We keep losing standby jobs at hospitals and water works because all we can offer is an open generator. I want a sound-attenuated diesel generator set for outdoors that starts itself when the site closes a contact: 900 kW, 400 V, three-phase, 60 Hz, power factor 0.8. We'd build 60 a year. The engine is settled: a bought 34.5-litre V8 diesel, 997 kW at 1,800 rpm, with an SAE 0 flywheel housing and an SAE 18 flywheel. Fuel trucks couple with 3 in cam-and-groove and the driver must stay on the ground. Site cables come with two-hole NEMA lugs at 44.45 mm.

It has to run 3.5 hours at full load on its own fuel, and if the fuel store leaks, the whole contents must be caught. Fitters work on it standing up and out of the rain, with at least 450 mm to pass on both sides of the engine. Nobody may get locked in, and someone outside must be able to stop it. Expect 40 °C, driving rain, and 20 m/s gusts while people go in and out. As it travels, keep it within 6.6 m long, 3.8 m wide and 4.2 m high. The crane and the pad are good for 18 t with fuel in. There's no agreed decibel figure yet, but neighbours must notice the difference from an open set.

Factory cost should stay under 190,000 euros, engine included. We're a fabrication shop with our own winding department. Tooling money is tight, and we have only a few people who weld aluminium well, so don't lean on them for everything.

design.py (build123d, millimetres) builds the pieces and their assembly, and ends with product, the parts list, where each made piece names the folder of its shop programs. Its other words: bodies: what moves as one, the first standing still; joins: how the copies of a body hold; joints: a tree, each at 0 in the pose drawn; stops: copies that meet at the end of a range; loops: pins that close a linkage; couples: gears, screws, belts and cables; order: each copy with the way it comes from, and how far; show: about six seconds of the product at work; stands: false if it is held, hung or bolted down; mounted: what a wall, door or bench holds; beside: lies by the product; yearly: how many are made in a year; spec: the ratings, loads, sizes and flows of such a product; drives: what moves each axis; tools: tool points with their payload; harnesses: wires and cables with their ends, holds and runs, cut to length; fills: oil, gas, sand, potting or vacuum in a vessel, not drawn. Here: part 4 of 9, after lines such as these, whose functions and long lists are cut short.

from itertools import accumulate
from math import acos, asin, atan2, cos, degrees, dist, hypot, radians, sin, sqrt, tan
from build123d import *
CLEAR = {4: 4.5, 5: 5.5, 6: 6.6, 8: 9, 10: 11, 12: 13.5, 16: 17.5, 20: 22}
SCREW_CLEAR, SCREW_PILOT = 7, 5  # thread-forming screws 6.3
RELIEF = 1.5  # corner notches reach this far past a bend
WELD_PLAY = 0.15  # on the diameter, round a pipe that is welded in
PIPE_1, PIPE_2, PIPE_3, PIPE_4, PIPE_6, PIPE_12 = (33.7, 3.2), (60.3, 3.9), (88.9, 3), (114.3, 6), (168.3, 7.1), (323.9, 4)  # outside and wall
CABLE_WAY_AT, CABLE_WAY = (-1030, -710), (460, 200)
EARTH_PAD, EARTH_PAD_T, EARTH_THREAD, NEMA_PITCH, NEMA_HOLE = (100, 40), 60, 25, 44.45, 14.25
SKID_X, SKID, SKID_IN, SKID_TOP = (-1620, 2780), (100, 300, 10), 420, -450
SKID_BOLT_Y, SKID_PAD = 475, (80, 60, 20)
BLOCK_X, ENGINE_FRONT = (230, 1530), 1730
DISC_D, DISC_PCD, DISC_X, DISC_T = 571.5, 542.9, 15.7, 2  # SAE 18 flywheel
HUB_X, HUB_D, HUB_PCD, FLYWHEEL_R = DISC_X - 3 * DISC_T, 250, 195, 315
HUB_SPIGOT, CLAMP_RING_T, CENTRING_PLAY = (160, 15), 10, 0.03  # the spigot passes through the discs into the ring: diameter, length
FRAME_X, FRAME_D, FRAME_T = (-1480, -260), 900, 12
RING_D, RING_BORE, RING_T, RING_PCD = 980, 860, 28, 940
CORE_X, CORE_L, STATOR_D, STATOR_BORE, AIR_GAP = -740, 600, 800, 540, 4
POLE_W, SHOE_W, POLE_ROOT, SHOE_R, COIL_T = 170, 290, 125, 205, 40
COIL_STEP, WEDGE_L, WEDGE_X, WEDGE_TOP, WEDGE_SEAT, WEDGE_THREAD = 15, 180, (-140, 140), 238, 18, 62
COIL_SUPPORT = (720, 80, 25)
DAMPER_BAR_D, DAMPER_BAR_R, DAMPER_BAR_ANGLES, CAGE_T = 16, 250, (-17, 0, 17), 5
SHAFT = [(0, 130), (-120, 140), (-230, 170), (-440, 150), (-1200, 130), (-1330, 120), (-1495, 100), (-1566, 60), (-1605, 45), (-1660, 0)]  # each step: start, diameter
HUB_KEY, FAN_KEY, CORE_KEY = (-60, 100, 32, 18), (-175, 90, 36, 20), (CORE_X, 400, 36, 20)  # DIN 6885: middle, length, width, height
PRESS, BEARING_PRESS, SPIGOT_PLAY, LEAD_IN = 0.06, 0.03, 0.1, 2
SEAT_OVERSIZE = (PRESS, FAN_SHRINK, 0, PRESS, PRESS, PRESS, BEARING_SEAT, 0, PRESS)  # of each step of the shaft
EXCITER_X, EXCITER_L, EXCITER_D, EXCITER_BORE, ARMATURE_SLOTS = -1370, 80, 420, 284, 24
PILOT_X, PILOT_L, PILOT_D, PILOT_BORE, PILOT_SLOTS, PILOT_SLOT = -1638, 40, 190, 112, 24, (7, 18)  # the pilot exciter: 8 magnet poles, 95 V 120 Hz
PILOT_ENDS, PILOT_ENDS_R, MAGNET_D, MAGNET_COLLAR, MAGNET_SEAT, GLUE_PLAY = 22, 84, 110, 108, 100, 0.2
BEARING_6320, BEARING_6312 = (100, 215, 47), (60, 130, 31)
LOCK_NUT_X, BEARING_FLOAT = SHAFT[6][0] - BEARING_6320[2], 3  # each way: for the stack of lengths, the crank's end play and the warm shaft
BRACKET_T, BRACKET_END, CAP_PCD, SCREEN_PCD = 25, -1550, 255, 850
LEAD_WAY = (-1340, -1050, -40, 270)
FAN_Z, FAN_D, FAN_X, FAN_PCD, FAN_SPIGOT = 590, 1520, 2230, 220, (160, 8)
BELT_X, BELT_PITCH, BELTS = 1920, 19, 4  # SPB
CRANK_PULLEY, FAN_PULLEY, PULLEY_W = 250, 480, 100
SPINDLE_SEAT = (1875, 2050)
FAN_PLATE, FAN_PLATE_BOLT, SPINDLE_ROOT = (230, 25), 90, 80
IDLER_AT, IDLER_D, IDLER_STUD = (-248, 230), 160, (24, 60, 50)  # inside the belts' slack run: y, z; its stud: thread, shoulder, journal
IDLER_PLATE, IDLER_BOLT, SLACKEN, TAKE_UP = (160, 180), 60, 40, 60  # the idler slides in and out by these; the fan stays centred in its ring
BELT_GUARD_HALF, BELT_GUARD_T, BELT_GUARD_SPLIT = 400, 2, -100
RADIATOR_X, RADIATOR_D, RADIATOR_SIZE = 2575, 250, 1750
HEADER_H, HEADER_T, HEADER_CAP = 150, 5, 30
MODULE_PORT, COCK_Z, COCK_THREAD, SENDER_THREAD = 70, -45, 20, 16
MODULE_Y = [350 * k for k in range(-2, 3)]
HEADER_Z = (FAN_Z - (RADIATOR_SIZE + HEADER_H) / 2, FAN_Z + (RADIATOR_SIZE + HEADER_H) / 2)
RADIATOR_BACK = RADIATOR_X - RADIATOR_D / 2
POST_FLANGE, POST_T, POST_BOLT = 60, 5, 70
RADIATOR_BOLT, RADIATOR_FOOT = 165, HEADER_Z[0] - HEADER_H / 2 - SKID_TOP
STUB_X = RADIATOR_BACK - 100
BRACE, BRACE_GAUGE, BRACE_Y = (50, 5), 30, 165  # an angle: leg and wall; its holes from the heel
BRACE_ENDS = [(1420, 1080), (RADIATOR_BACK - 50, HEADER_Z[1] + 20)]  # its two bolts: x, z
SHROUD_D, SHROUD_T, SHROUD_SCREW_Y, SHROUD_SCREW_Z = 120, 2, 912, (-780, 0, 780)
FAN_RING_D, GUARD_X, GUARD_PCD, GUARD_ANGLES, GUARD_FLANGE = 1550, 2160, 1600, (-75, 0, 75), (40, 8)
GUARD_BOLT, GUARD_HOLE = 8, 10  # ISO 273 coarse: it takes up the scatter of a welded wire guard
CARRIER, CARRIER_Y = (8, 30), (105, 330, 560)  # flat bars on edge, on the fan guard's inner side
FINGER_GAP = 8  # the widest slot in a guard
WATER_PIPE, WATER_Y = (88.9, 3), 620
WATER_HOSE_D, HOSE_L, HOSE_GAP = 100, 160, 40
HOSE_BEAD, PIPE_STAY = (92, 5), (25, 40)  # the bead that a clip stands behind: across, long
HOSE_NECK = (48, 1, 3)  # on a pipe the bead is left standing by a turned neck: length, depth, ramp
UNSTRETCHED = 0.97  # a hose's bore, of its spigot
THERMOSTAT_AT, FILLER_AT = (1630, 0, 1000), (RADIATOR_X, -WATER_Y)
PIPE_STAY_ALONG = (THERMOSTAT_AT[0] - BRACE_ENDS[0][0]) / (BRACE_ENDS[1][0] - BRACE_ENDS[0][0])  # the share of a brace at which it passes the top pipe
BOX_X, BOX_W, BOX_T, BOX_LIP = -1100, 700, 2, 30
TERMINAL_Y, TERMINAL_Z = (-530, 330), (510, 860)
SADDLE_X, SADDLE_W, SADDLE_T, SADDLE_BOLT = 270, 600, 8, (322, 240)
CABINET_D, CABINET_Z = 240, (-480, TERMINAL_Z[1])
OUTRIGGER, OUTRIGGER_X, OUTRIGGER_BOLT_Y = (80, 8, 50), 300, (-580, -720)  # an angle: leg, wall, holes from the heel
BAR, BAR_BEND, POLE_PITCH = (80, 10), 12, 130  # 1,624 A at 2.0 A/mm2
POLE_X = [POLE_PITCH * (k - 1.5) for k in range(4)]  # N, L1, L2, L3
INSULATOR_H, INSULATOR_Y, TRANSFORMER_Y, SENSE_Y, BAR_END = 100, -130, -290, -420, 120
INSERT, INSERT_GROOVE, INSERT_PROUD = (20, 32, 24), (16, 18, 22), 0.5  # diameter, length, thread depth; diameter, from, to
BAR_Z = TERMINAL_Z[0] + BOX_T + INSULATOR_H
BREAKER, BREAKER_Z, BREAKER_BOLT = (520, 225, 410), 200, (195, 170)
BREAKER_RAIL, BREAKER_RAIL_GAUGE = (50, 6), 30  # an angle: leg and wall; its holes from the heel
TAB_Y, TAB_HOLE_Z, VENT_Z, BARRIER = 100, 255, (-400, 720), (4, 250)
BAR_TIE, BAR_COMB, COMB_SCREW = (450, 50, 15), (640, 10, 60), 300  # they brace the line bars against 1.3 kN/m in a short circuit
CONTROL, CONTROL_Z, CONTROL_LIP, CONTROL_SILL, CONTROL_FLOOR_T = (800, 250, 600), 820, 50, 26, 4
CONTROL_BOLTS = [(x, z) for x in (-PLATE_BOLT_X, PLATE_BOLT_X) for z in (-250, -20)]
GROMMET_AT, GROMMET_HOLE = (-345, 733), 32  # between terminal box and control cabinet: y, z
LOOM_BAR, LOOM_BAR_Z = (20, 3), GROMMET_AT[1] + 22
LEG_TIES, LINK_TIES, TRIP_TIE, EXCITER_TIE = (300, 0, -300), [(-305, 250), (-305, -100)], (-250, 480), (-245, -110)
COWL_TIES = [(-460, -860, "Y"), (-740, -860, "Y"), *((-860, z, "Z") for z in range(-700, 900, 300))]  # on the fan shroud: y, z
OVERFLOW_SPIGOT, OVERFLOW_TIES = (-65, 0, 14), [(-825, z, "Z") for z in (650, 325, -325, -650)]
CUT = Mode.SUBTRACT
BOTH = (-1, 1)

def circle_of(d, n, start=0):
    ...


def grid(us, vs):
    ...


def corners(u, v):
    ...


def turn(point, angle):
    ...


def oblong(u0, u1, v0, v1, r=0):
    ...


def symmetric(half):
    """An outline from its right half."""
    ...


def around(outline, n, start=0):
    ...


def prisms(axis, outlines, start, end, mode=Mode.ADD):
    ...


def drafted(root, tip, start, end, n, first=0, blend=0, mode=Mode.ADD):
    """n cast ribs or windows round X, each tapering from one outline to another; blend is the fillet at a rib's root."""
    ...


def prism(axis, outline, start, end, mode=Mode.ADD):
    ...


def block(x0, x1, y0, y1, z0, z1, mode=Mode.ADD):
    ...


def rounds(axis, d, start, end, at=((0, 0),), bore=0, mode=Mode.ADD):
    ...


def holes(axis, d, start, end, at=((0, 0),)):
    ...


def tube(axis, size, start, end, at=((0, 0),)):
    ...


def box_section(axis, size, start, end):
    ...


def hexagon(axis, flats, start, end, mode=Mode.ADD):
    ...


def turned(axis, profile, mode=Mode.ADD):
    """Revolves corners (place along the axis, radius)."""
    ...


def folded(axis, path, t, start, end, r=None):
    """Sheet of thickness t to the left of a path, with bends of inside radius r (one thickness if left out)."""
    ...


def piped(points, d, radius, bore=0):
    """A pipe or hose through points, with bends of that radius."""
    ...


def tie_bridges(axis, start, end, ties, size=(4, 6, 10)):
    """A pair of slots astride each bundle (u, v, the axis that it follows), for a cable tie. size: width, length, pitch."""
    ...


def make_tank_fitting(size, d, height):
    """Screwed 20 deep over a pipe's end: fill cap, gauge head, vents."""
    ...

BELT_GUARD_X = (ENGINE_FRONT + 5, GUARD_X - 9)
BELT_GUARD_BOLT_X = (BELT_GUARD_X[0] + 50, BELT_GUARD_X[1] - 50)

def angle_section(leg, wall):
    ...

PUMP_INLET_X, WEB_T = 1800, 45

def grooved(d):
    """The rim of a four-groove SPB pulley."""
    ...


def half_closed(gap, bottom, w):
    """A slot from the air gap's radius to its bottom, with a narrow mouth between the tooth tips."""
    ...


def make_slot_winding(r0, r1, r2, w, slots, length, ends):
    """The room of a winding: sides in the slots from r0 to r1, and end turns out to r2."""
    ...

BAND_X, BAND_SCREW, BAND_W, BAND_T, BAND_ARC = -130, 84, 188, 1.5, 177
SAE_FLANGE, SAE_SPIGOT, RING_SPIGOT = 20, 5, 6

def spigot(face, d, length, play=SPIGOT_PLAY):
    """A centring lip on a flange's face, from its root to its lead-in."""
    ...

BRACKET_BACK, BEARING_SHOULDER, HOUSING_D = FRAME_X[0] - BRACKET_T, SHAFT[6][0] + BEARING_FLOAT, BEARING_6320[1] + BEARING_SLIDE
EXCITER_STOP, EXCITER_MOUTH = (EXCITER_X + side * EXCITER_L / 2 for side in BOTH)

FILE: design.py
# The end bracket's section, as (x, radius): its turned runs, and the cast ones between them.
BRACKET_SEAT = [(EXCITER_STOP, EXCITER_D / 2 - 10), (EXCITER_STOP, EXCITER_D / 2), (EXCITER_MOUTH - LEAD_IN, EXCITER_D / 2), (EXCITER_MOUTH, EXCITER_D / 2 + 1), (EXCITER_MOUTH, EXCITER_D / 2 + 16)]
BRACKET_RIM = [(FRAME_X[0] + RING_SPIGOT, 416), *spigot(FRAME_X[0], RING_BORE, RING_SPIGOT)[::-1], (FRAME_X[0], RING_D / 2), (BRACKET_BACK, RING_D / 2)]
CREEP_RING, CREEP_GROOVE = 5, (6.6, 4.1)  # an O-ring keeps the bearing's sliding outer ring from turning: its cord; its groove's width and depth
CREEP_X = SHAFT[6][0] - BEARING_6320[2] / 2

CREEP_SECTION = oblong(CREEP_X - CREEP_GROOVE[0] / 2, CREEP_X + CREEP_GROOVE[0] / 2, HOUSING_D / 2 - 1, HOUSING_D / 2 + CREEP_GROOVE[1])
BRACKET_BORE = [(BRACKET_END, BEARING_6320[1] / 2 + 1), (BRACKET_END + LEAD_IN, HOUSING_D / 2), (BEARING_SHOULDER, HOUSING_D / 2), (BEARING_SHOULDER, 95),
                (FRAME_X[0] - 10, 90), (FRAME_X[0] - 10, 61), (FRAME_X[0], 61)]


def bracket_ribs_and_windows(back):
    def window(more):
        return [(255 - more, -105 - more, 20), (365 + more, -165 - 2 * more, 20), (402 + more, 0, 200), (365 + more, 165 + 2 * more, 20), (255 - more, 105 + more, 20)]

    drafted(oblong(215, 400, -10, 10, 4), oblong(215, 240, -7, 7, 4), FRAME_X[0] - 1, EXCITER_STOP, 6, 30, blend=3)
    drafted(window(1), window((back - BRACKET_BACK) / BRACKET_T), FRAME_X[0], back, 6, mode=CUT)


def make_end_bracket():
    """It carries the bearing and the exciter's field, and lets the cooling air in between six ribs."""
    face = FRAME_X[0]
    with BuildPart() as bracket:
        turned("X", [(face, EXCITER_D / 2 - 13, 8), *BRACKET_SEAT, (face, EXCITER_D / 2 + 20, 8), (face, 410), *BRACKET_RIM, (BRACKET_BACK, 147, 8), (BRACKET_END, 145), *BRACKET_BORE])
        turned("X", CREEP_SECTION, CUT)
        bracket_ribs_and_windows(BRACKET_BACK)
        holes("X", CLEAR[16], BRACKET_BACK, face, circle_of(RING_PCD, 8, 22.5))
        holes("X", 10, BRACKET_END, BRACKET_END + 25, circle_of(CAP_PCD, 4, 45))
        holes("X", 8, BRACKET_BACK, BRACKET_BACK + 18, circle_of(SCREEN_PCD, 4))
    return bracket.part


def make_creep_ring():
    with BuildPart() as ring:
        Torus((HOUSING_D + CREEP_GROOVE[1]) / 2, CREEP_RING / 2)
    return ring.part


CAP_T, CAP_NOSE, CAP_R, CAP_END = 12, LOCK_NUT_X - BEARING_FLOAT - BRACKET_END, 112, -135
CAP_WALL, CAP_SEAL_R, PILOT_STOP, PILOT_COVER_T = (-30, -42), (SHAFT[7][1] + 1) / 2, PILOT_X + PILOT_L / 2 - BRACKET_END, 2
# The bearing cap's section, as (x, radius): turned outside and in the pilot exciter's room, as cast in the grease chamber.
CAP_OUTSIDE = [(CAP_END, CAP_R), (-CAP_T, CAP_R, 3), (-CAP_T, 145), (0, 145), *spigot(0, BEARING_6320[1], CAP_NOSE)]
CAP_CHAMBER = [(CAP_NOSE, 95), (CAP_WALL[0], 92, 8)]
CAP_ROOM = [(CAP_WALL[0], CAP_SEAL_R), (CAP_WALL[1], CAP_SEAL_R), (CAP_WALL[1], PILOT_ENDS_R + 4, 2), (PILOT_STOP, PILOT_ENDS_R + 4), (PILOT_STOP, PILOT_D / 2),
            (CAP_END + LEAD_IN, PILOT_D / 2), (CAP_END, PILOT_D / 2 + 1)]
PILOT_SCREWS = circle_of(CAP_R + PILOT_D / 2, 3, 90)
GREASE_SEAT, GLAND_SEAT = Pos(-22, 0, CAP_R), Rot(30, 0, 0) * Pos(-55, 0, CAP_R - 1)


def make_bearing_cap():
    """It leaves the bearing the crankshaft's end float, and houses the pilot exciter behind a wall that keeps the grease in."""
    with BuildPart() as cap:
        turned("X", [*CAP_OUTSIDE, *CAP_CHAMBER, *CAP_ROOM])
        holes("X", CLEAR[10], -CAP_T, 0, circle_of(CAP_PCD, 4, 45))
        holes("X", 5, CAP_END, CAP_END + 15, PILOT_SCREWS)
        with Locations(GREASE_SEAT):
            Hole(4, 24)
        with Locations(GLAND_SEAT):
            Hole(8, 26)
            Cylinder(13, 2, align=(Align.CENTER, Align.CENTER, Align.MIN), mode=CUT)
    return cap.part


def make_pilot_core():
    (w, depth), r, half = PILOT_SLOT, PILOT_BORE / 2, PILOT_L / 2
    with BuildPart() as core:
        rounds("X", PILOT_D + PRESS, -half, half, bore=PILOT_BORE)
        prisms("X", around(half_closed(r, r + depth, w), PILOT_SLOTS), -half, half, CUT)
    return core.part


def make_pilot_winding():
    (w, depth), r = PILOT_SLOT, PILOT_BORE / 2
    return make_slot_winding(r + 2, r + depth, PILOT_ENDS_R, w, PILOT_SLOTS, PILOT_L, PILOT_ENDS)


MAGNET_HUB_L, MAGNET_SHOULDER = SHAFT[8][0] - SHAFT[9][0], PILOT_X + PILOT_L / 2 - SHAFT[8][0]


def make_magnet_hub():
    """It carries the ring, and its flux from pole to pole."""
    bore, seat, collar = SHAFT[8][1] / 2, MAGNET_SEAT / 2, MAGNET_COLLAR / 2
    with BuildPart() as hub:
        turned("X", [(0, bore + 1), (0, collar), (MAGNET_SHOULDER, collar), (MAGNET_SHOULDER, seat), (-MAGNET_HUB_L, seat), (-MAGNET_HUB_L, bore), (-LEAD_IN, bore)])
        holes("X", 8, -MAGNET_HUB_L, 20 - MAGNET_HUB_L, circle_of(72, 2))  # for a puller
    return hub.part


def make_magnet_ring():
    with BuildPart() as ring:
        rounds("X", MAGNET_D, -PILOT_L / 2, PILOT_L / 2, bore=MAGNET_SEAT + GLUE_PLAY)
        chamfer(ring.edges().filter_by(GeomType.CIRCLE), 0.5)
    return ring.part


def make_pilot_cover():
    with BuildPart() as cover:
        rounds("X", 2 * CAP_R, -PILOT_COVER_T, 0)
        holes("X", CLEAR[5], -PILOT_COVER_T, 0, PILOT_SCREWS)
    return cover.part


def make_grease_nipple():
    """DIN 71412 A, M8."""
    with BuildPart() as nipple:
        turned("Z", [(-5.5, 0), (-5.5, 4), (3, 4), (6, 2.2), (8, 3.25), (10, 2), (10, 0)])
        hexagon("Z", 9, 0, 3)
    return nipple.part


PILOT_LEAD, SCREEN_GROMMET = (275, 60), 16  # where the leads pass the screen: radius, angle
PILOT_LEAD_AT = turn((PILOT_LEAD[0], 0), PILOT_LEAD[1])


def make_inlet_screen():
    """Five slots are left out, for the grommet of the pilot exciter's leads."""
    slots = around(oblong(255, 400, -FINGER_GAP / 2, FINGER_GAP / 2), 144, PILOT_LEAD[1])[3:-2]
    with BuildPart() as screen:
        rounds("X", SCREEN_PCD + 35, -BAND_T, 0, bore=320)
        prisms("X", slots, -BAND_T, 0, CUT)
        holes("X", CLEAR[8], -BAND_T, 0, circle_of(SCREEN_PCD, 4))
        holes("X", SCREEN_GROMMET, -BAND_T, 0, [PILOT_LEAD_AT])
    return screen.part


def make_key(key):
    _, length, w, h = key
    with BuildPart() as piece:
        with BuildSketch():
            SlotOverall(length, w)
        extrude(amount=h)
    return piece.part


KEYS = [(HUB_KEY, SHAFT[0][1]), (FAN_KEY, SHAFT[1][1]), (CORE_KEY, SHAFT[3][1])]


def key_floor(key, d):
    return (d - key[3]) / 2 - 2


def keyway(key, d, start, end):
    block(start, end, -key[2] / 2, key[2] / 2, 0, key_floor(key, d) + key[3] + 0.4, CUT)


def shaft_profile():
    """The seats from the drive end on, each with a lead-in toward the end that its piece comes from."""
    profile, largest = [], max(range(len(SHAFT)), key=lambda k: SHAFT[k][1])
    for k, ((x0, d), (x1, _)) in enumerate(zip(SHAFT, SHAFT[1:])):
        r = (d + SEAT_OVERSIZE[k]) / 2
        profile += [(x0, r - 1), (x0 - LEAD_IN, r), (x1, r)] if k <= largest else [(x0, r), (x1 + LEAD_IN, r), (x1, r - 1)]
    return profile


def make_rotor_shaft():
    with BuildPart() as shaft:
        turned("X", [(0, 0), *shaft_profile(), (SHAFT[-1][0], 0)])
        for key, d in KEYS:
            with BuildSketch(Plane((key[0], 0, key_floor(key, d)))):
                SlotOverall(*key[1:3])
            extrude(amount=key[3], mode=CUT)
    return shaft.part


def make_bearing_nut():
    """KM 20, M100 x 2."""
    with BuildPart() as nut:
        turned("Z", [(0, 50), (0, 60), (4, 65), (18, 65), (18, 50)])
        prisms("Z", around(oblong(61, 70, -5, 5), 4), 0, 18, CUT)
    return nut.part


DAMPER_BARS = [turn((DAMPER_BAR_R, 0), 90 * k + a) for k in range(4) for a in DAMPER_BAR_ANGLES]


def salient_poles(w, root, bore, start, end):
    """Four poles with their shoes, each pierced for its coil support, and a flat between each two for a wedge's bolt."""
    r = STATOR_BORE / 2 - AIR_GAP
    half = [(r + 5, SHOE_W / 2), (SHOE_R, SHOE_W / 2), (SHOE_R, w / 2), (root, w / 2), (root, root - WEDGE_SEAT)]
    prism("X", sum(around([*((u, -v) for u, v in reversed(half)), *half], 4), []), start, end)
    rounds("X", 2 * r, start, end, bore=bore, mode=Mode.INTERSECT)
    prisms("X", around(oblong(SHOE_R, SHOE_R + COIL_SUPPORT[2] + 0.2, -COIL_SUPPORT[1] / 2 - 0.2, COIL_SUPPORT[1] / 2 + 0.2), 4), start, end, CUT)


def make_rotor_core(tapped=True):
    half = CORE_L / 2
    with BuildPart() as core:
        salient_poles(POLE_W, POLE_ROOT, SHAFT[3][1], -half, half)
        keyway(*KEYS[2], -half, half)
        holes("X", DAMPER_BAR_D + 0.2, -half, half, DAMPER_BARS)
        if tapped:
            with Locations(*[Rot(45 + 90 * k, 0, 0) * Pos(x, 0, (2 * POLE_ROOT - WEDGE_SEAT) / sqrt(2)) for k in range(4) for x in WEDGE_X]):
                Hole(8, WEDGE_THREAD)
    return core.part


def make_damper_bar():
    with BuildPart() as bar:
        rounds("X", DAMPER_BAR_D, -CORE_L / 2 - 2 * CAGE_T, CORE_L / 2 + 2 * CAGE_T)
    return bar.part


def make_cage_plate():
    """A copper end lamination: it joins the damper bars into a cage."""
    with BuildPart() as plate:
        salient_poles(POLE_W - 10, POLE_ROOT - 5, SHAFT[2][1] + 6, 0, CAGE_T)
        holes("X", DAMPER_BAR_D + 0.15, 0, CAGE_T, DAMPER_BARS)
    return plate.part


def wedge_section():
    apex = (POLE_W / 2 + COIL_T) * sqrt(2)
    return symmetric([(16, apex + 16), (50, apex + 50), (50, WEDGE_TOP)])


def make_coil_wedge():
    """Two lie in each vee between the field coils, and hold their sides in: 70 kN a bolt at 2,250 rpm, under a preload of 90."""
    with BuildPart() as wedge:
        prism("X", wedge_section(), -WEDGE_L / 2, WEDGE_L / 2)
        holes("Z", CLEAR[16], 0, WEDGE_TOP)
    return wedge.part


def make_coil_support():
    """It runs through a pole's shoe, and stands out over the coil's end turns."""
    length, w, t = COIL_SUPPORT
    with BuildPart() as support:
        block(-length / 2, length / 2, -w / 2, w / 2, 0, t)
    return support.part


def make_pole_coil(length, w, build, height, r, step=0):
    """Its outer layers are wound shorter by step, at the pole's root."""
    with BuildPart() as coil:
        prism("Z", oblong(-length / 2 - r - build, length / 2 + r + build, -w / 2 - build, w / 2 + build, r + build), 0, height)
        if step:
            chamfer(coil.edges().group_by(Axis.Z)[0], step)
        prism("Z", oblong(-length / 2 - r, length / 2 + r, -w / 2, w / 2, r), 0, height, CUT)
    return coil.part


def make_field_coil():
    return make_pole_coil(CORE_L, POLE_W, COIL_T, SHOE_R - POLE_ROOT - 5, 20, COIL_STEP)


ROTOR_FAN_L = SHAFT[1][0] - SHAFT[2][0]
ROTOR_FAN_DISC = [(0, 290), (-10, 289.5), (-16, 98, 10), (-ROTOR_FAN_L, 95)]  # as cast


def rotor_fan_blades():
    drafted(oblong(155, 285, -5.5, 5.5, 2), oblong(170, 282, -3, 3, 2), -8, -100, 12, 15, blend=3)


def make_rotor_fan():
    bore = SHAFT[1][1] / 2
    with BuildPart() as fan:
        turned("X", [(0, bore), *ROTOR_FAN_DISC, (-ROTOR_FAN_L, bore + 1), (LEAD_IN - ROTOR_FAN_L, bore)])
        rotor_fan_blades()
        keyway(*KEYS[1], -ROTOR_FAN_L, 0)
    return fan.part


HUB_L = HUB_X - SHAFT[1][0]
HUB_NECK = [(-55, HUB_D / 2), (-70, 100), (-HUB_L, 100)]
HUB_NOSE = spigot(0, *HUB_SPIGOT, CENTRING_PLAY)[::-1]
HUB_RELIEF = [(x, HUB_NOSE[-1][1] - depth) for x, depth in ((1.3, 0), (0.6, 0.4), (0, 0.4))]  # at the spigot's root, so that the discs lie flat


def make_drive_hub():
    """Its spigot centres the rotor in the discs, and they in the flywheel."""
    bore, tip = SHAFT[0][1] / 2, HUB_SPIGOT[1]
    with BuildPart() as hub:
        turned("X", [(tip, bore), *HUB_NOSE[:-1], *HUB_RELIEF, (0, HUB_D / 2), *HUB_NECK, (-HUB_L, bore + 1), (LEAD_IN - HUB_L, bore)])
        holes("X", 20, -42, 0, circle_of(HUB_PCD, 8, 22.5))
        keyway(*KEYS[0], -HUB_L, tip)
    return hub.part


def make_drive_disc(stock=0):
    """Rim and bore are ground in one setting."""
    with BuildPart() as disc:
        rounds("X", DISC_D - SPIGOT_PLAY / 2 + stock, 0, DISC_T, bore=HUB_SPIGOT[0] - stock)  # SAE 18
        holes("X", 16.7, 0, DISC_T, circle_of(DISC_PCD, 6))
        holes("X", 20.5, 0, DISC_T, circle_of(HUB_PCD, 8, 22.5))
    return disc.part


def make_clamp_ring():
    with BuildPart() as ring:
        rounds("X", HUB_D, 0, CLAMP_RING_T, bore=HUB_SPIGOT[0] + 0.3)
        holes("X", CLEAR[20], 0, CLAMP_RING_T, circle_of(HUB_PCD, 8, 22.5))
    return ring.part


def make_exciter_field():
    half = EXCITER_L / 2
    with BuildPart() as core:
        rounds("X", EXCITER_D + PRESS, -half, half, bore=380)
        prisms("X", around(symmetric([(40, 130), (40, 152), (25, 152), (25, 195)]), 8), -half, half)
        holes("X", EXCITER_BORE, -half, half)
    return core.part


def make_exciter_coil():
    return make_pole_coil(EXCITER_L, 50, 18, 28, 5)


def make_exciter_armature():
    half = EXCITER_L / 2
    with BuildPart() as core:
        rounds("X", EXCITER_BORE - 3, -half, half, bore=SHAFT[5][1])
        prisms("X", around(half_closed(140, 116, 10), ARMATURE_SLOTS), -half, half, CUT)
    return core.part


def make_armature_winding():
    return make_slot_winding(115, 137, 138, 10, ARMATURE_SLOTS, EXCITER_L, 32)


DIODE_ANGLES, DIODE_PCD, SINK_SCREW_ANGLES = (-40, 0, 40), 210, (-70, 70)
RECTIFIER_DISC, RECTIFIER_BOSS = (250, 20), (160, 50)  # diameter, length
FIELD_LEAD_HOLE, STRAP_T = 10, 1


def make_rectifier_hub():
    (d, t), (boss, length), bore = RECTIFIER_DISC, RECTIFIER_BOSS, SHAFT[4][1] / 2
    with BuildPart() as hub:
        turned("X", [(0, bore + 1), (0, d / 2), (-t, d / 2), (-t, boss / 2), (-length, boss / 2), (-length, bore), (-LEAD_IN, bore)])
        holes("X", 8, -t, 0, [turn((DIODE_PCD / 2, 0), a + b) for a in SINK_SCREW_ANGLES for b in (0, 180)])
        holes("X", FIELD_LEAD_HOLE, -t, 0, circle_of(DIODE_PCD, 2, 90))
    return hub.part


def make_diode_plate():
    """One pole of the rotating bridge, and its heat sink."""
    with BuildPart() as plate:
        rounds("X", RECTIFIER_DISC[0] - 4, -10, 0, bore=RECTIFIER_BOSS[0] + 10)
        block(-10, 0, -140, 10, -140, 140, CUT)
        holes("X", 8, -10, 0, [turn((DIODE_PCD / 2, 0), a) for a in DIODE_ANGLES])
        holes("X", CLEAR[8], -10, 0, [turn((DIODE_PCD / 2, 0), a) for a in SINK_SCREW_ANGLES])
    return plate.part


def make_diode():
    with BuildPart() as diode:
        rounds("Z", 8, -9.5, 0)
        hexagon("Z", 17, 0, 5)
        rounds("Z", 14, 5, 14)
        block(-4, 4, -1, 1, 14, 28)
        holes("Y", 4, -1, 1, [(0, 23)])
    return diode.part


def make_varistor():
    """It bridges the two diode plates, and clips the field's surges after a short circuit."""
    (u, v), boss = turn((DIODE_PCD / 2, 0), SINK_SCREW_ANGLES[0]), -RECTIFIER_BOSS[0] / 2
    with BuildPart() as varistor:
        prism("X", symmetric([(18, boss - 15), (u - 6, v - 9), (u + 9, v - 9, 6), (u + 9, boss - 5, 6)]), -STRAP_T, 0)
        prism("Z", oblong(-30, 0, -15, 15, 4), boss - 16, boss - 2)
        holes("X", CLEAR[8], -STRAP_T, 0, [(side * u, v) for side in BOTH])
    return varistor.part


# ================================================================ fan drive and radiator
def make_fan_plate():
    w, t = FAN_PLATE
    with BuildPart() as plate:
        prism("X", oblong(-w / 2, w / 2, -w / 2, w / 2, 20), 0, t)
        holes("X", CLEAR[16], 0, t, corners(FAN_PLATE_BOLT, FAN_PLATE_BOLT))
        holes("X", SPINDLE_ROOT + WELD_PLAY, 0, t)
    return plate.part


def make_idler_plate():
    """A screw jacks it outward in its slots to tension the belts."""
    with BuildPart() as plate:
        with BuildSketch(Plane.YZ):
            RectangleRounded(*IDLER_PLATE, 15)
            with Locations((0, -IDLER_BOLT), (0, IDLER_BOLT)):
                SlotCenterToCenter(SLACKEN + TAKE_UP, CLEAR[16], mode=CUT)
            Circle(IDLER_STUD[0] / 2, mode=CUT)
        extrude(amount=FAN_PLATE[1])
    return plate.part


def make_idler_stud():
    (screw, shoulder, journal), seat = IDLER_STUD, ENGINE_FRONT + FAN_PLATE[1]
    with BuildPart() as stud:
        rounds("X", screw, seat - 23, seat)
        rounds("X", shoulder, seat, PULLEY_BACK - 0.1)
        rounds("X", journal, seat, PULLEY_FRONT + 5)
        rounds("X", shoulder, PULLEY_FRONT + 0.1, PULLEY_FRONT + 5)
        hexagon("X", 36, PULLEY_FRONT + 5, PULLEY_FRONT + 20)
    return stud.part


def make_idler_pulley():
    bore = (IDLER_STUD[2] + 0.1) / 2
    with BuildPart() as pulley:
        turned("X", [(PULLEY_BACK, bore), *grooved(IDLER_D), (PULLEY_FRONT, bore)])
    return pulley.part


def spindle_profile():
    (seat, end), root, r = (x - ENGINE_FRONT for x in SPINDLE_SEAT), SPINDLE_ROOT / 2, BEARING_6312[0] / 2
    return [(5, root), (FAN_PLATE[1], root), (FAN_PLATE[1], 44), (seat - 30, 44), (seat - 10, 36), (seat, 36), (seat, r), (end - 1.5, r), (end - 0.5, r - 1)]


def make_fan_spindle():
    profile = spindle_profile()
    with BuildPart() as spindle:
        turned("X", [(profile[0][0], 0), *profile, (profile[-1][0], 0)])
        holes("X", 16, profile[-1][0] - 40, profile[-1][0])
    return spindle.part


PULLEY_BACK, PULLEY_FRONT, PULLEY_RIM = BELT_X - PULLEY_W / 2, BELT_X + PULLEY_W / 2, FAN_PULLEY / 2 - 32
PULLEY_WEB = [(PULLEY_BACK, 88), (BELT_X - 10, 90, 8), (BELT_X - 10, PULLEY_RIM - 2, 8), (PULLEY_BACK, PULLEY_RIM)]  # as cast
PULLEY_NECK = [(PULLEY_FRONT, PULLEY_RIM), (BELT_X + 10, PULLEY_RIM - 2, 8), (BELT_X + 10, 85, 8), (FAN_X - 25, 85, 8), (FAN_X - 25, 130)]  # as cast
PULLEY_NOSE = [(FAN_X, 130), *spigot(FAN_X, *FAN_SPIGOT, CENTRING_PLAY)]  # it centres the fan


def pulley_bore():
    """From the fan's flange inward: two bearing seats, with a shoulder between them."""
    (x0, x1), r, w = SPINDLE_SEAT, (BEARING_6312[1] - BEARING_PRESS) / 2, BEARING_6312[2]
    return [(FAN_X + FAN_SPIGOT[1], r + 2), (x1 + 4, r + 2), (x1, r), (x1 - w, r), (x1 - w, 59), (x0 + w, 59), (x0 + w, r), (PULLEY_BACK + LEAD_IN, r), (PULLEY_BACK, r + 1)]


def make_fan_pulley():
    with BuildPart() as pulley:
        turned("X", [*PULLEY_WEB, *grooved(FAN_PULLEY), *PULLEY_NECK, *PULLEY_NOSE, *pulley_bore()])
        holes("X", 12, FAN_X - 25, FAN_X, circle_of(FAN_PCD, 6))
    return pulley.part


def make_belt():
    """Round the pulleys of crank, fan and idler."""
    wheels = [(Vector(0, 0, 0), CRANK_PULLEY / 2), (Vector(0, 0, FAN_Z), FAN_PULLEY / 2), (Vector(0, *IDLER_AT), IDLER_D / 2)]
    runs = list(zip(wheels, wheels[1:] + wheels[:1]))
    normals = [(b - a).normalized().rotate(Axis.X, -degrees(acos((ra - rb) / (b - a).length))) for (a, ra), (b, rb) in runs]
    with BuildPart() as belt:
        with BuildLine(Plane.YZ) as path:
            for ((a, ra), (b, rb)), n, onward in zip(runs, normals, normals[1:] + normals[:1]):
                Line(a + n * ra, b + n * rb)
                TangentArc(b + n * rb, b + onward * rb, tangent=n.rotate(Axis.X, 90))
        with BuildSketch(Plane(normals[0] * CRANK_PULLEY / 2, x_dir=normals[0], z_dir=normals[0].rotate(Axis.X, 90))):
            Polygon((0, -8.15), (0, 8.15), (-13, 3.7), (-13, -3.7), align=None)
        sweep(path=path.wire(), is_frenet=False)
    return belt.part


def make_fan():
    """Eight twisted blades on a steel spider, whose capped pilot bore closes the hub. It turns about -x with the leading edges toward the engine, and so pushes the air through the radiator."""
    rows = [(230, 170, 42), (500, 230, 29), (FAN_D / 2 - 10, 240, 20)]  # radius, chord, pitch angle
    with BuildPart() as blade:
        for r, chord, angle in rows:
            with BuildSketch(Plane((65, 0, r))):
                Rectangle(10, chord, rotation=angle)
        loft()
    with BuildPart() as fan:
        turned("X", [(0, 0), (0, 260), (130, 260), (130, 225), (10, 225), (10, 90), (13, 90), (13, 0)])
        holes("X", FAN_SPIGOT[0], 0, 10)
        with Locations(*[Rot(45 * k, 0, 0) for k in range(8)]):
            add(blade.part)
        holes("X", CLEAR[12], 0, 10, circle_of(FAN_PCD, 6))
    return fan.part


HOOD = [(-BELT_GUARD_HALF, 670), (-200, 870)]  # the belt guard's shoulder and crown: y, z
HOOD_LIP, HOOD_SCREW, GUARD_BACK_Z = 35, (130, 890), 560


def make_belt_guard():
    """One half of a slotted hood between the engine's gear case and the fan guard; it comes off toward its walkway."""
    (x0, x1), t, sole, crown, (x, z) = BELT_GUARD_X, BELT_GUARD_T, SKID_TOP + BELT_GUARD_T, HOOD[1][1], HOOD_SCREW
    with BuildPart() as guard:
        folded("X", [(-510, sole), (-BELT_GUARD_HALF, sole), *HOOD, (0, crown), (0, crown + HOOD_LIP)], t, (x0 - x1) / 2, (x1 - x0) / 2)
        prisms("Y", [oblong(u - FINGER_GAP / 2, u + FINGER_GAP / 2, v, v + 280) for u in range(-150, 151, 25) for v in (-340, 350)], -410, 0, CUT)
        holes("Z", CLEAR[8], sole, sole + t, grid([u - (x0 + x1) / 2 for u in BELT_GUARD_BOLT_X], [-SKID_BOLT_Y]))
        holes("Y", SCREW_CLEAR, -t, 0, [(x, z)])
        holes("Y", SCREW_PILOT, -t, 0, [(-x, z)])
    return guard.part


def make_guard_back():
    """It closes a half of the hood where the gear case doesn't."""
    with BuildPart() as back:
        prism("X", [(-BELT_GUARD_HALF, GUARD_BACK_Z), *((*p, BELT_GUARD_T) for p in HOOD), (-1, HOOD[1][1]), (-1, 785), (-165, 785, 10), (-165, GUARD_BACK_Z)], -BELT_GUARD_T / 2, BELT_GUARD_T / 2)
    return back.part


def make_guard_pan():
    """It lies across the skid, and closes the hood's floor and the foot of both its ends."""
    (x0, x1), t, half = BELT_GUARD_X, BELT_GUARD_T, BELT_GUARD_HALF - 1
    with BuildPart() as pan:
        folded("Y", [(0, BELT_GUARD_SPLIT), (0, SKID_TOP), (x1 - x0, SKID_TOP), (x1 - x0, BELT_GUARD_SPLIT)], t, -half, half)
        block(10, x1 - x0 - 10, -510, 510, SKID_TOP, SKID_TOP + t)
        holes("X", GUARD_PCD + 46, x1 - x0 - t, x1 - x0, [(0, FAN_Z)])  # round the fan guard's rim
        holes("Z", CLEAR[8], SKID_TOP, SKID_TOP + t, grid([x - x0 for x in BELT_GUARD_BOLT_X], (-SKID_BOLT_Y, SKID_BOLT_Y)))
    return pan.part


def make_header_tank(top):
    """The core modules plug into its inner wall."""
    half, inward = RADIATOR_SIZE / 2 - HEADER_CAP, -1 if top else 1
    with BuildPart() as tank:
        box_section("Y", (RADIATOR_D, HEADER_H, HEADER_T), -half, half)
        holes("Z", MODULE_PORT, 0, inward * HEADER_H, grid([0], MODULE_Y))
        holes("X", WATER_PIPE[0] - 2 * WATER_PIPE[1], -RADIATOR_D, 0, [(0 if top else WATER_Y, 0)])
        if top:
            holes("Z", PIPE_2[0] - 2 * PIPE_2[1], 0, HEADER_H, [(0, -WATER_Y)])
    return tank.part


def make_pressure_cap():
    """What it lets off leaves by a spigot, into the overflow hose."""
    x, _, z = OVERFLOW_SPIGOT
    with BuildPart() as cap:
        add(make_tank_fitting(PIPE_2, 80, 25))
        rounds("X", 10, x, 0, [(0, z)], bore=7)
    return cap.part


def make_header_cap(port=0):
    """port: the thread of the drain cock or the level switch."""
    with BuildPart() as cap:
        block(-RADIATOR_D / 2, RADIATOR_D / 2, -HEADER_CAP, 0, -HEADER_H / 2, HEADER_H / 2)
        holes("Y", 12, -21, 0, circle_of(2 * POST_BOLT, 2))
        if port:
            holes("Y", port, -HEADER_CAP, 0, [(0, COCK_Z)])
    return cap.part


def make_drain_cock():
    """A screw-down cock with a spout, shut."""
    with BuildPart() as cock:
        rounds("Z", COCK_THREAD, -14, 45)
        hexagon("Z", 27, 0, 18)
        rounds("Y", 12, 0, 30, [(0, 32)], bore=8)
        prism("Z", oblong(-22, 22, -3, 3, 2), 45, 57)
    return cock.part


def make_radiator_brace():
    """An angle from the engine's aftercooler to the top tank."""
    (leg, wall), length = BRACE, dist(*BRACE_ENDS)
    with BuildPart() as brace:
        prism("X", angle_section(leg, wall), -length / 2 - 22, length / 2 + 22)
        holes("Y", CLEAR[12], 0, wall, [(side * length * (0.5 - along), BRACE_GAUGE) for side, along in grid(BOTH, (0, PIPE_STAY_ALONG))])
    return brace.part


def make_brace_lug():
    with BuildPart() as lug:
        block(-25, RADIATOR_BACK - BRACE_ENDS[1][0], -7.5, 7.5, -30, 30)
        holes("Y", 12, -7.5, 7.5)
    return lug.part


def make_core_module():
    """Flat tubes between two small tanks; each row of tubes is drawn as one, and the fins are left off"""
    half, pitch = RADIATOR_SIZE / 2 - 3, FINGER_GAP + 6
    tubes = [pitch * k for k in range(-12, 13)]
    with BuildPart() as module:
        block(-100, 100, -173, 173, -half, half)
        prisms("X", [oblong(y + 3, y + pitch - 3, 50 - half, half - 50) for y in tubes[:-1]], -100, 100, CUT)
        prisms("Z", [oblong(-96, 96, y - 2, y + 2) for y in tubes], 20 - half, half - 20, CUT)
        for side in BOTH:
            block(-98, 98, -171, 171, side * (half - 48), side * (half - 2), CUT)
            rounds("Z", 56, side * half, side * (half + 25))
            holes("Z", 48, side * (half - 2), side * (half + 25))
    return module.part


def make_core_seal():
    with BuildPart() as seal:
        turned("Z", [(3, 27), (3, 42), (0, 42), (0, 35), (-12, 35), (-12, 27)])
    return seal.part


def make_radiator_post():
    half, top = RADIATOR_D / 2, RADIATOR_SIZE / 2 + HEADER_H
    with BuildPart() as post:
        folded("Z", [(-half, POST_FLANGE), (-half, 0), (half, 0), (half, POST_FLANGE)], POST_T, -top, top)
        holes("Y", CLEAR[12], 0, POST_T, corners(POST_BOLT, top - HEADER_H / 2))
        holes("Y", 40, 0, POST_T, [(0, side * COCK_Z + HEADER_H / 2 - top) for side in BOTH])  # the near post stands the other way up
        holes("X", 6, -half, POST_T - half, grid([SHROUD_SCREW_Y - RADIATOR_SIZE / 2], SHROUD_SCREW_Z))
    return post.part


def make_radiator_foot():
    with BuildPart() as foot:
        block(-RADIATOR_BOLT - 30, RADIATOR_BOLT + 30, -45, 45, 0, RADIATOR_FOOT)
        holes("Z", 16, 0, RADIATOR_FOOT, circle_of(2 * RADIATOR_BOLT, 2))
    return foot.part


def make_fan_shroud():
    t, half, wing, notch = SHROUD_T, RADIATOR_SIZE / 2 + 12, RADIATOR_SIZE / 2 + POST_FLANGE, 2 * SHROUD_T + RELIEF
    with BuildPart() as shroud:
        folded("Z", [(SHROUD_D - t, wing), (SHROUD_D - t, half), (0, half), (0, -half), (SHROUD_D - t, -half), (SHROUD_D - t, -wing)], t, notch - half, half - notch)
        folded("Y", [(SHROUD_D, half), (0, half), (0, -half), (SHROUD_D, -half)], t, notch - half, half - notch)
        holes("X", FAN_RING_D, 0, t)
        holes("X", CLEAR[6], SHROUD_D - t, SHROUD_D, grid((-SHROUD_SCREW_Y, SHROUD_SCREW_Y), SHROUD_SCREW_Z))
        tie_bridges("X", 0, t, COWL_TIES + OVERFLOW_TIES)
    return shroud.part


GUARD_SCREWS = [turn((GUARD_PCD / 2, 0), a + b) for b in (0, 180) for a in GUARD_ANGLES]


def make_guard_flange():
    (w, t), bore = GUARD_FLANGE, FAN_RING_D + 2 * SHROUD_T + WELD_PLAY
    with BuildPart() as flange:
        rounds("X", bore + 2 * w, 0, t, bore=bore)
        holes("X", GUARD_BOLT, 0, t, GUARD_SCREWS)
    return flange.part


def make_fan_guard():
    """One half of the guard: level wires on three upright carriers; the wires are square"""
    r, wire = FAN_RING_D / 2, 3
    with BuildSketch() as gaps:
        with Locations((r / 2 + 12, 0)), GridLocations(r, FINGER_GAP + wire, 1, 139):
            Rectangle(r, FINGER_GAP)
        Circle(r, mode=Mode.INTERSECT)
        Rectangle(240, 231, mode=CUT)
    with BuildPart() as guard:
        with BuildSketch(Plane.YZ):
            Circle(GUARD_PCD / 2 + 20)
            Circle(PULLEY_NECK[2][1] + FINGER_GAP, mode=CUT)
            split(bisect_by=Plane.YZ.offset(1))
            add(gaps.sketch, mode=CUT)
        extrude(amount=-wire)
        for y in CARRIER_Y:
            y0, y1 = y - CARRIER[0] / 2, y + CARRIER[0] / 2
            inside, over = sqrt((r - 3) ** 2 - y1 ** 2), sqrt((r + 30) ** 2 - y1 ** 2)
            block(-wire, CARRIER[1], y0, y1, -inside, inside)
            block(-wire - 4, 0, y0, y1, -over, over)  # its toes bear on the ring's flange
        holes("X", GUARD_HOLE, -wire, 0, GUARD_SCREWS[:len(GUARD_ANGLES)])
    return guard.part


TOP_PIPE_RISE, TOP_PIPE_R = HEADER_Z[1] - THERMOSTAT_AT[2] - HOSE_GAP, 270
BOTTOM_PIPE_L = STUB_X - PUMP_INLET_X - 2 * HOSE_GAP
TOP_PIPE = [(0, 0, 0), (0, 0, TOP_PIPE_RISE), (STUB_X - HOSE_GAP - THERMOSTAT_AT[0], 0, TOP_PIPE_RISE)]


def make_bent_pipe(size, points, radius):
    with BuildPart() as pipe:
        piped(points, size[0], radius, size[0] - 2 * size[1])
    return pipe.part


def hose_neck(end, inward):
    """Its corners (place along the pipe, radius)."""
    (length, depth, ramp), r = HOSE_NECK, WATER_PIPE[0] / 2
    corners = [(-ramp, depth), (ramp, -depth), (length - ramp, -depth), (length + ramp, depth)]
    return [(end + inward * (HOSE_BEAD[1] + along), r + rise) for along, rise in corners]


def make_water_pipe(points):
    """With a hose bead at each end."""
    x, _, z = points[-1]
    with BuildPart() as neck:
        turned("X", hose_neck(x, -1))
    with BuildPart() as pipe:
        piped(points, WATER_PIPE[0], TOP_PIPE_R, WATER_PIPE[0] - 2 * WATER_PIPE[1])
        turned("Z", hose_neck(0, 1), CUT)
        with Locations((0, 0, z)):
            add(neck.part, mode=CUT)
    return pipe.part


def make_beaded_pipe(length, ends):
    """Straight, with a hose bead at its start or at both ends."""
    with BuildPart() as pipe:
        tube("Z", WATER_PIPE, 0, length)
        for end, inward in ((0, 1), (length, -1))[:ends]:
            turned("Z", hose_neck(end, inward), CUT)
    return pipe.part


def make_pipe_stay():
    """Welded to the top pipe and bolted to a radiator brace, it takes the thrust of the pressure on the bend."""
    (w, h), root = PIPE_STAY, WATER_PIPE[0] / 2
    with BuildPart() as stay:
        block(-w / 2, w / 2, root, BRACE_Y, -h / 2, h / 2)
        holes("Y", 12, BRACE_Y - 34, BRACE_Y)
    return stay.part


def make_water_hose():
    with BuildPart() as hose:
        rounds("Z", WATER_HOSE_D, -HOSE_L / 2, HOSE_L / 2, bore=UNSTRETCHED * WATER_PIPE[0])
    return hose.part


def make_hose_clip(d):
    """A band 12 x 0.6 with its pressed worm housing."""
    worm = d / 2 + 4.7
    with BuildPart() as clip:
        tube("Z", (d + 1.2, 0.6), -6, 6)
        tube("Y", (9, 0.6), -8, 8, [(worm, 0)])
    return clip.part


# ================================================================ output and control
LID_SCREWS = grid((17 - BOX_W / 2, BOX_W / 2 - 17), (TERMINAL_Y[0] + 60, TERMINAL_Y[1] - 60))
COVER_SCREWS = grid((17 - BOX_W / 2, BOX_W / 2 - 17), (CABINET_Z[0] + 60, BREAKER_Z, CABINET_Z[1] - 60))
TRANSFORMER_H, TRANSFORMER_SCREWS = 160, grid(POLE_X[1:], (TRANSFORMER_Y - 38, TRANSFORMER_Y + 38))
EARTH_BAR_Z, EARTH_BAR_BOLT = -380, 180
EARTH_BAR_HOLES = range(-EARTH_BAR_BOLT, EARTH_BAR_BOLT + 1, 60)
CABLE_PLATE, CABLE_PLATE_SCREWS = (510, 170, 3), corners(242, 60)


def wrapper(w, depth, lip, z0, z1):
    """Back and sides of a cabinet, with lips round its front; the back lies on y = 0."""
    half = w / 2
    folded("Z", [(half - lip, -depth), (half, -depth), (half, 0), (-half, 0), (-half, -depth), (lip - half, -depth)], BOX_T, z0, z1)

def make_cabinet_end(w, depth):
    with BuildPart() as end:
        prism("Z", oblong(BOX_T - w / 2, w / 2 - BOX_T, BOX_T - depth, -BOX_T, BOX_T), 0, BOX_T)
    return end.part


def make_cabinet_floor():
    bolts = grid((-OUTRIGGER_X, OUTRIGGER_X), [y - TERMINAL_Y[0] for y in OUTRIGGER_BOLT_Y])
    blank, (w, d) = make_cabinet_end(BOX_W, CABINET_D), (CABLE_WAY[0], CABLE_PLATE[1] - 30)
    with BuildPart() as floor:
        add(blank)
        prism("Z", oblong(-w / 2, w / 2, -(CABINET_D + d) / 2, (d - CABINET_D) / 2, 20), 0, BOX_T, CUT)
        holes("Z", CLEAR[10], 0, BOX_T, bolts)
        holes("Z", SCREW_PILOT, 0, BOX_T, [(x, y - CABINET_D / 2) for x, y in CABLE_PLATE_SCREWS])
    return floor.part


def make_cable_plate():
    """Aluminium, so that no steel closes round one phase; it is drilled on site for the load cables."""
    w, d, t = CABLE_PLATE
    with BuildPart() as plate:
        prism("Z", oblong(-w / 2, w / 2, -d / 2, d / 2, 6), 0, t)
        holes("Z", SCREW_CLEAR, 0, t, CABLE_PLATE_SCREWS)
    return plate.part


def make_terminal_box():
    half, (low, top) = BOX_W / 2, TERMINAL_Z
    with BuildPart() as box:
        folded("Y", [(BOX_LIP - half, top - low), (-half, top - low), (-half, 0), (half, 0), (half, top - low), (half - BOX_LIP, top - low)], BOX_T, *TERMINAL_Y)
        prism("Z", oblong(-270, 270, *LEAD_WAY[2:], 25), 0, BOX_T, CUT)
        holes("Z", CLEAR[10], 0, BOX_T, [*corners(*SADDLE_BOLT), *grid(POLE_X, [INSULATOR_Y])])
        holes("Z", SCREW_PILOT, 0, BOX_T, TRANSFORMER_SCREWS)
        holes("Z", SCREW_PILOT, top - low - BOX_T, top - low, LID_SCREWS)
        holes("X", CLEAR[8], -half, BOX_T - half, [(y, CONTROL_Z + z - low) for y, z in CONTROL_BOLTS])  # no loose nut can drop on the bars
        holes("X", GROMMET_HOLE, -half, BOX_T - half, [(GROMMET_AT[0], GROMMET_AT[1] - low)])
        tie_bridges("Z", 0, BOX_T, [(*EXCITER_TIE, "Y")])
    return box.part


def make_loom_bar():
    """It spans the terminal box, and keeps the small wiring off the bars."""
    (w, t), half = LOOM_BAR, BOX_W / 2 - BOX_T
    with BuildPart() as bar:
        folded("Y", symmetric([(-half, 30), (-half, 0)]), t, -w / 2, w / 2)
    return bar.part


def make_grommet(hole, wall):
    r, half = hole / 2, wall / 2
    with BuildPart() as grommet:
        turned("Z", symmetric([(half + 3, r - 4, 1), (half + 3, r + 4, 2), (half, r + 4), (half, r)]))
    return grommet.part


def make_terminal_lid(t=BOX_T, gasket=False):
    """The lid or its gasket; both lap onto the breaker cabinet's top."""
    half, (y0, y1) = BOX_W / 2, TERMINAL_Y
    with BuildPart() as lid:
        prism("Z", oblong(-half, half, y0 - BOX_LIP, y1, 4), 0, t)
        holes("Z", SCREW_CLEAR, 0, t, LID_SCREWS)
        if gasket:
            prism("Z", oblong(BOX_LIP - half, half - BOX_LIP, y0, y1 - BOX_LIP, 4), 0, t, CUT)
    return lid.part


def make_terminal_box_end():
    """Between the box's lips it stands up to the lid's gasket."""
    height, half = TERMINAL_Z[1] - TERMINAL_Z[0], BOX_W / 2 - BOX_LIP - 0.5
    blank = make_cabinet_end(BOX_W, height)
    with BuildPart() as end:
        add(blank)
        block(-half, half, -height, BOX_T - height, 0, BOX_T)
    return end.part


def make_breaker_cabinet():
    with BuildPart() as cabinet:
        wrapper(BOX_W, CABINET_D, BOX_LIP, *CABINET_Z)
        prism("Y", oblong(-280, 280, BAR_Z - 60, BAR_Z + 70, 15), -BOX_T, 0, CUT)
        prisms("X", [oblong(40 - CABINET_D, -40, VENT_Z[1] + 16 * k, VENT_Z[1] + 16 * k + 6) for k in range(7)], -BOX_W / 2, BOX_W / 2, CUT)  # warm air and arc gas leave sideways, away from the handle
        holes("Y", SCREW_PILOT, -BOX_T, 0, grid((-COMB_SCREW, COMB_SCREW), [BAR_Z + BAR[1] / 2]))
        holes("Y", CLEAR[10], -BOX_T, 0, [(x, BREAKER_Z + z) for x, z in corners(*BREAKER_BOLT)] + grid(EARTH_BAR_HOLES, [EARTH_BAR_Z]))
        holes("Y", SCREW_PILOT, -CABINET_D, BOX_T - CABINET_D, COVER_SCREWS)
        tie_bridges("Y", -BOX_T, 0, [(*p, "Z") for p in (*LINK_TIES, TRIP_TIE)])
    return cabinet.part


def make_breaker_rail():
    """Two are welded across the cabinet's back, and lead the breaker's weight into its sides."""
    half = BOX_W / 2 - 2 * BOX_T
    with BuildPart() as rail:
        prism("X", angle_section(*BREAKER_RAIL), -half, half)
        holes("Y", CLEAR[10], 0, BREAKER_RAIL[1], [(side * BREAKER_BOLT[0], BREAKER_RAIL_GAUGE) for side in BOTH])
    return rail.part


def make_breaker_cover():
    with BuildPart() as cover:
        prism("Y", oblong(-BOX_W / 2, BOX_W / 2, *CABINET_Z, 4), -BOX_T, 0)
        prism("Y", oblong(-152, 152, BREAKER_Z - 102, BREAKER_Z + 102, 2), -BOX_T, 0, CUT)
        prisms("Y", [oblong(x, x + 200, z + 16 * k, z + 16 * k + 6) for x in (-220, 20) for z in VENT_Z[:1] for k in range(5)], -BOX_T, 0, CUT)  # cooling air enters low
        holes("Y", SCREW_CLEAR, -BOX_T, 0, COVER_SCREWS)
    return cover.part


BAR_BOLT_X = (-20, 20)
TOGGLE_Y, TOGGLE_SWING = -215, 36


def make_breaker():
    (w, d, h), face = BREAKER, -BOX_T - BREAKER[1]
    with BuildPart() as breaker:
        block(-w / 2, w / 2, face, -BOX_T, -h / 2, h / 2)
        block(-150, 150, face - 20, face, -100, 100)
        block(60, 135, face - 20, face - 18, -70, 70, CUT)  # trip unit
        block(-20.1, 20.1, face - 20, TOGGLE_Y + 25, -40, 40, CUT)
        rounds("X", 10, -21, 21, [(TOGGLE_Y, 0)])
        for x, side in grid(POLE_X, BOTH):
            block(x - BAR[0] / 2, x + BAR[0] / 2, -TAB_Y, 20 - TAB_Y, side * h / 2, side * (TAB_HOLE_Z + 30))
        for x in POLE_X[1:]:  # phase barriers on the line side
            block(x - (POLE_PITCH + BARRIER[0]) / 2, x - (POLE_PITCH - BARRIER[0]) / 2, face + 10, -15, h / 2, h / 2 + BARRIER[1])
        holes("Y", 12, -TAB_Y, 20 - TAB_Y, [(x + u, side * TAB_HOLE_Z) for x in POLE_X for u in BAR_BOLT_X for side in BOTH])
        holes("Y", 10, -30, 0, corners(*BREAKER_BOLT))
    return breaker.part


def make_breaker_handle():
    with BuildPart() as handle:
        rounds("X", 40, -20, 20)
        prism("X", [(0, -14), (0, 14), (-95, 9, 5), (-95, -9, 5)], -20, 20)
        holes("X", 10.1, -20, 20)
    return handle.part


def make_line_bar():
    """From the stator's leads, through the current transformer, down to the breaker."""
    (w, t), end, drop = BAR, BAR_END - TERMINAL_Y[0], BREAKER_Z + TAB_HOLE_Z - BAR_Z
    with BuildPart() as bar:
        folded("X", [(end, t), (-TAB_Y - t, t), (-TAB_Y - t, drop - 30)], t, -w / 2, w / 2, BAR_BEND)
        holes("Z", CLEAR[12], 0, t, grid(BAR_BOLT_X, (end - 20, end - 60)))  # bar end 80
        holes("Z", CLEAR[10], 0, t, [(0, INSULATOR_Y - TERMINAL_Y[0])])
        holes("Z", 6, 0, t, [(0, SENSE_Y - TERMINAL_Y[0])])
        holes("Y", CLEAR[12], -TAB_Y - t, -TAB_Y, grid(BAR_BOLT_X, [drop]))
    return bar.part


def make_bar_tie():
    """It lies across the four bars under the insulators' bolts, so that the forces between the phases cancel in it."""
    length, w, t = BAR_TIE
    with BuildPart() as tie:
        block(-length / 2, length / 2, -w / 2, w / 2, 0, t)
        holes("Z", 10.5, 0, t, grid(POLE_X, [0]))
    return tie.part


def make_bar_comb():
    """A comb on the cabinet's back; the bars pass through its slots just before the breaker."""
    (length, t, h), (u, v) = BAR_COMB, (BAR[0] / 2 + 2, BAR[1] / 2 + 0.5)
    with BuildPart() as support:
        block(-length / 2, length / 2, -h / 2, h / 2, 0, t)
        prisms("Z", [oblong(x - u, x + u, -v, v, 3) for x in POLE_X], 0, t, CUT)
        holes("Z", SCREW_CLEAR, 0, t, circle_of(2 * COMB_SCREW, 2))
    return support.part


def make_load_bar():
    w, t = BAR
    with BuildPart() as bar:
        block(-w / 2, w / 2, -t, 0, -150, 30)
        holes("Y", CLEAR[12], -t, 0, grid(BAR_BOLT_X, [0]))
        holes("Y", NEMA_HOLE, -t, 0, [(u, v - 110) for u, v in corners(NEMA_PITCH / 2, NEMA_PITCH / 2)])  # NEMA pad 4
    return bar.part


def make_earth_bar():
    with BuildPart() as bar:
        block(-EARTH_BAR_BOLT - 20, EARTH_BAR_BOLT + 20, -10, 0, -20, 20)
        holes("Y", 10, -10, 0, grid(EARTH_BAR_HOLES, [0]))
    return bar.part


def insert_flank():
    """From the insert's mouth to its closed end."""
    (d, length, _), (waist, z0, z1) = INSERT, INSERT_GROOVE
    return [(0, d / 2), (z0, d / 2), (z0, waist / 2), (z1, waist / 2), (z1, d / 2), (length, d / 2), (length, 0)]


def make_insulator_insert():
    """Knurled against turning and grooved against pulling out; blind, so that no resin gets into its M10 thread."""
    with BuildPart() as insert:
        turned("Z", [(0, 0), *insert_flank()])
        holes("Z", 10, 0, INSERT[2])
    return insert.part


def make_insulator():
    """Cast round two inserts; they stand proud, so that the bolts clamp metal to metal."""
    low, high = INSERT_PROUD, INSULATOR_H - INSERT_PROUD
    ribs = [p for z in range(20, 80, 16) for p in ((z, 22), (z + 4, 30), (z + 8, 30), (z + 12, 22))]
    with BuildPart() as post:
        turned("Z", [(low, 0), (low, 25), (16, 25), *ribs, (INSULATOR_H - 16, 25), (high, 25), (high, 0)])
        turned("Z", [(0, 0), *insert_flank()], CUT)
        turned("Z", [(INSULATOR_H - z, r) for z, r in ((0, 0), *insert_flank())], CUT)
    return post.part
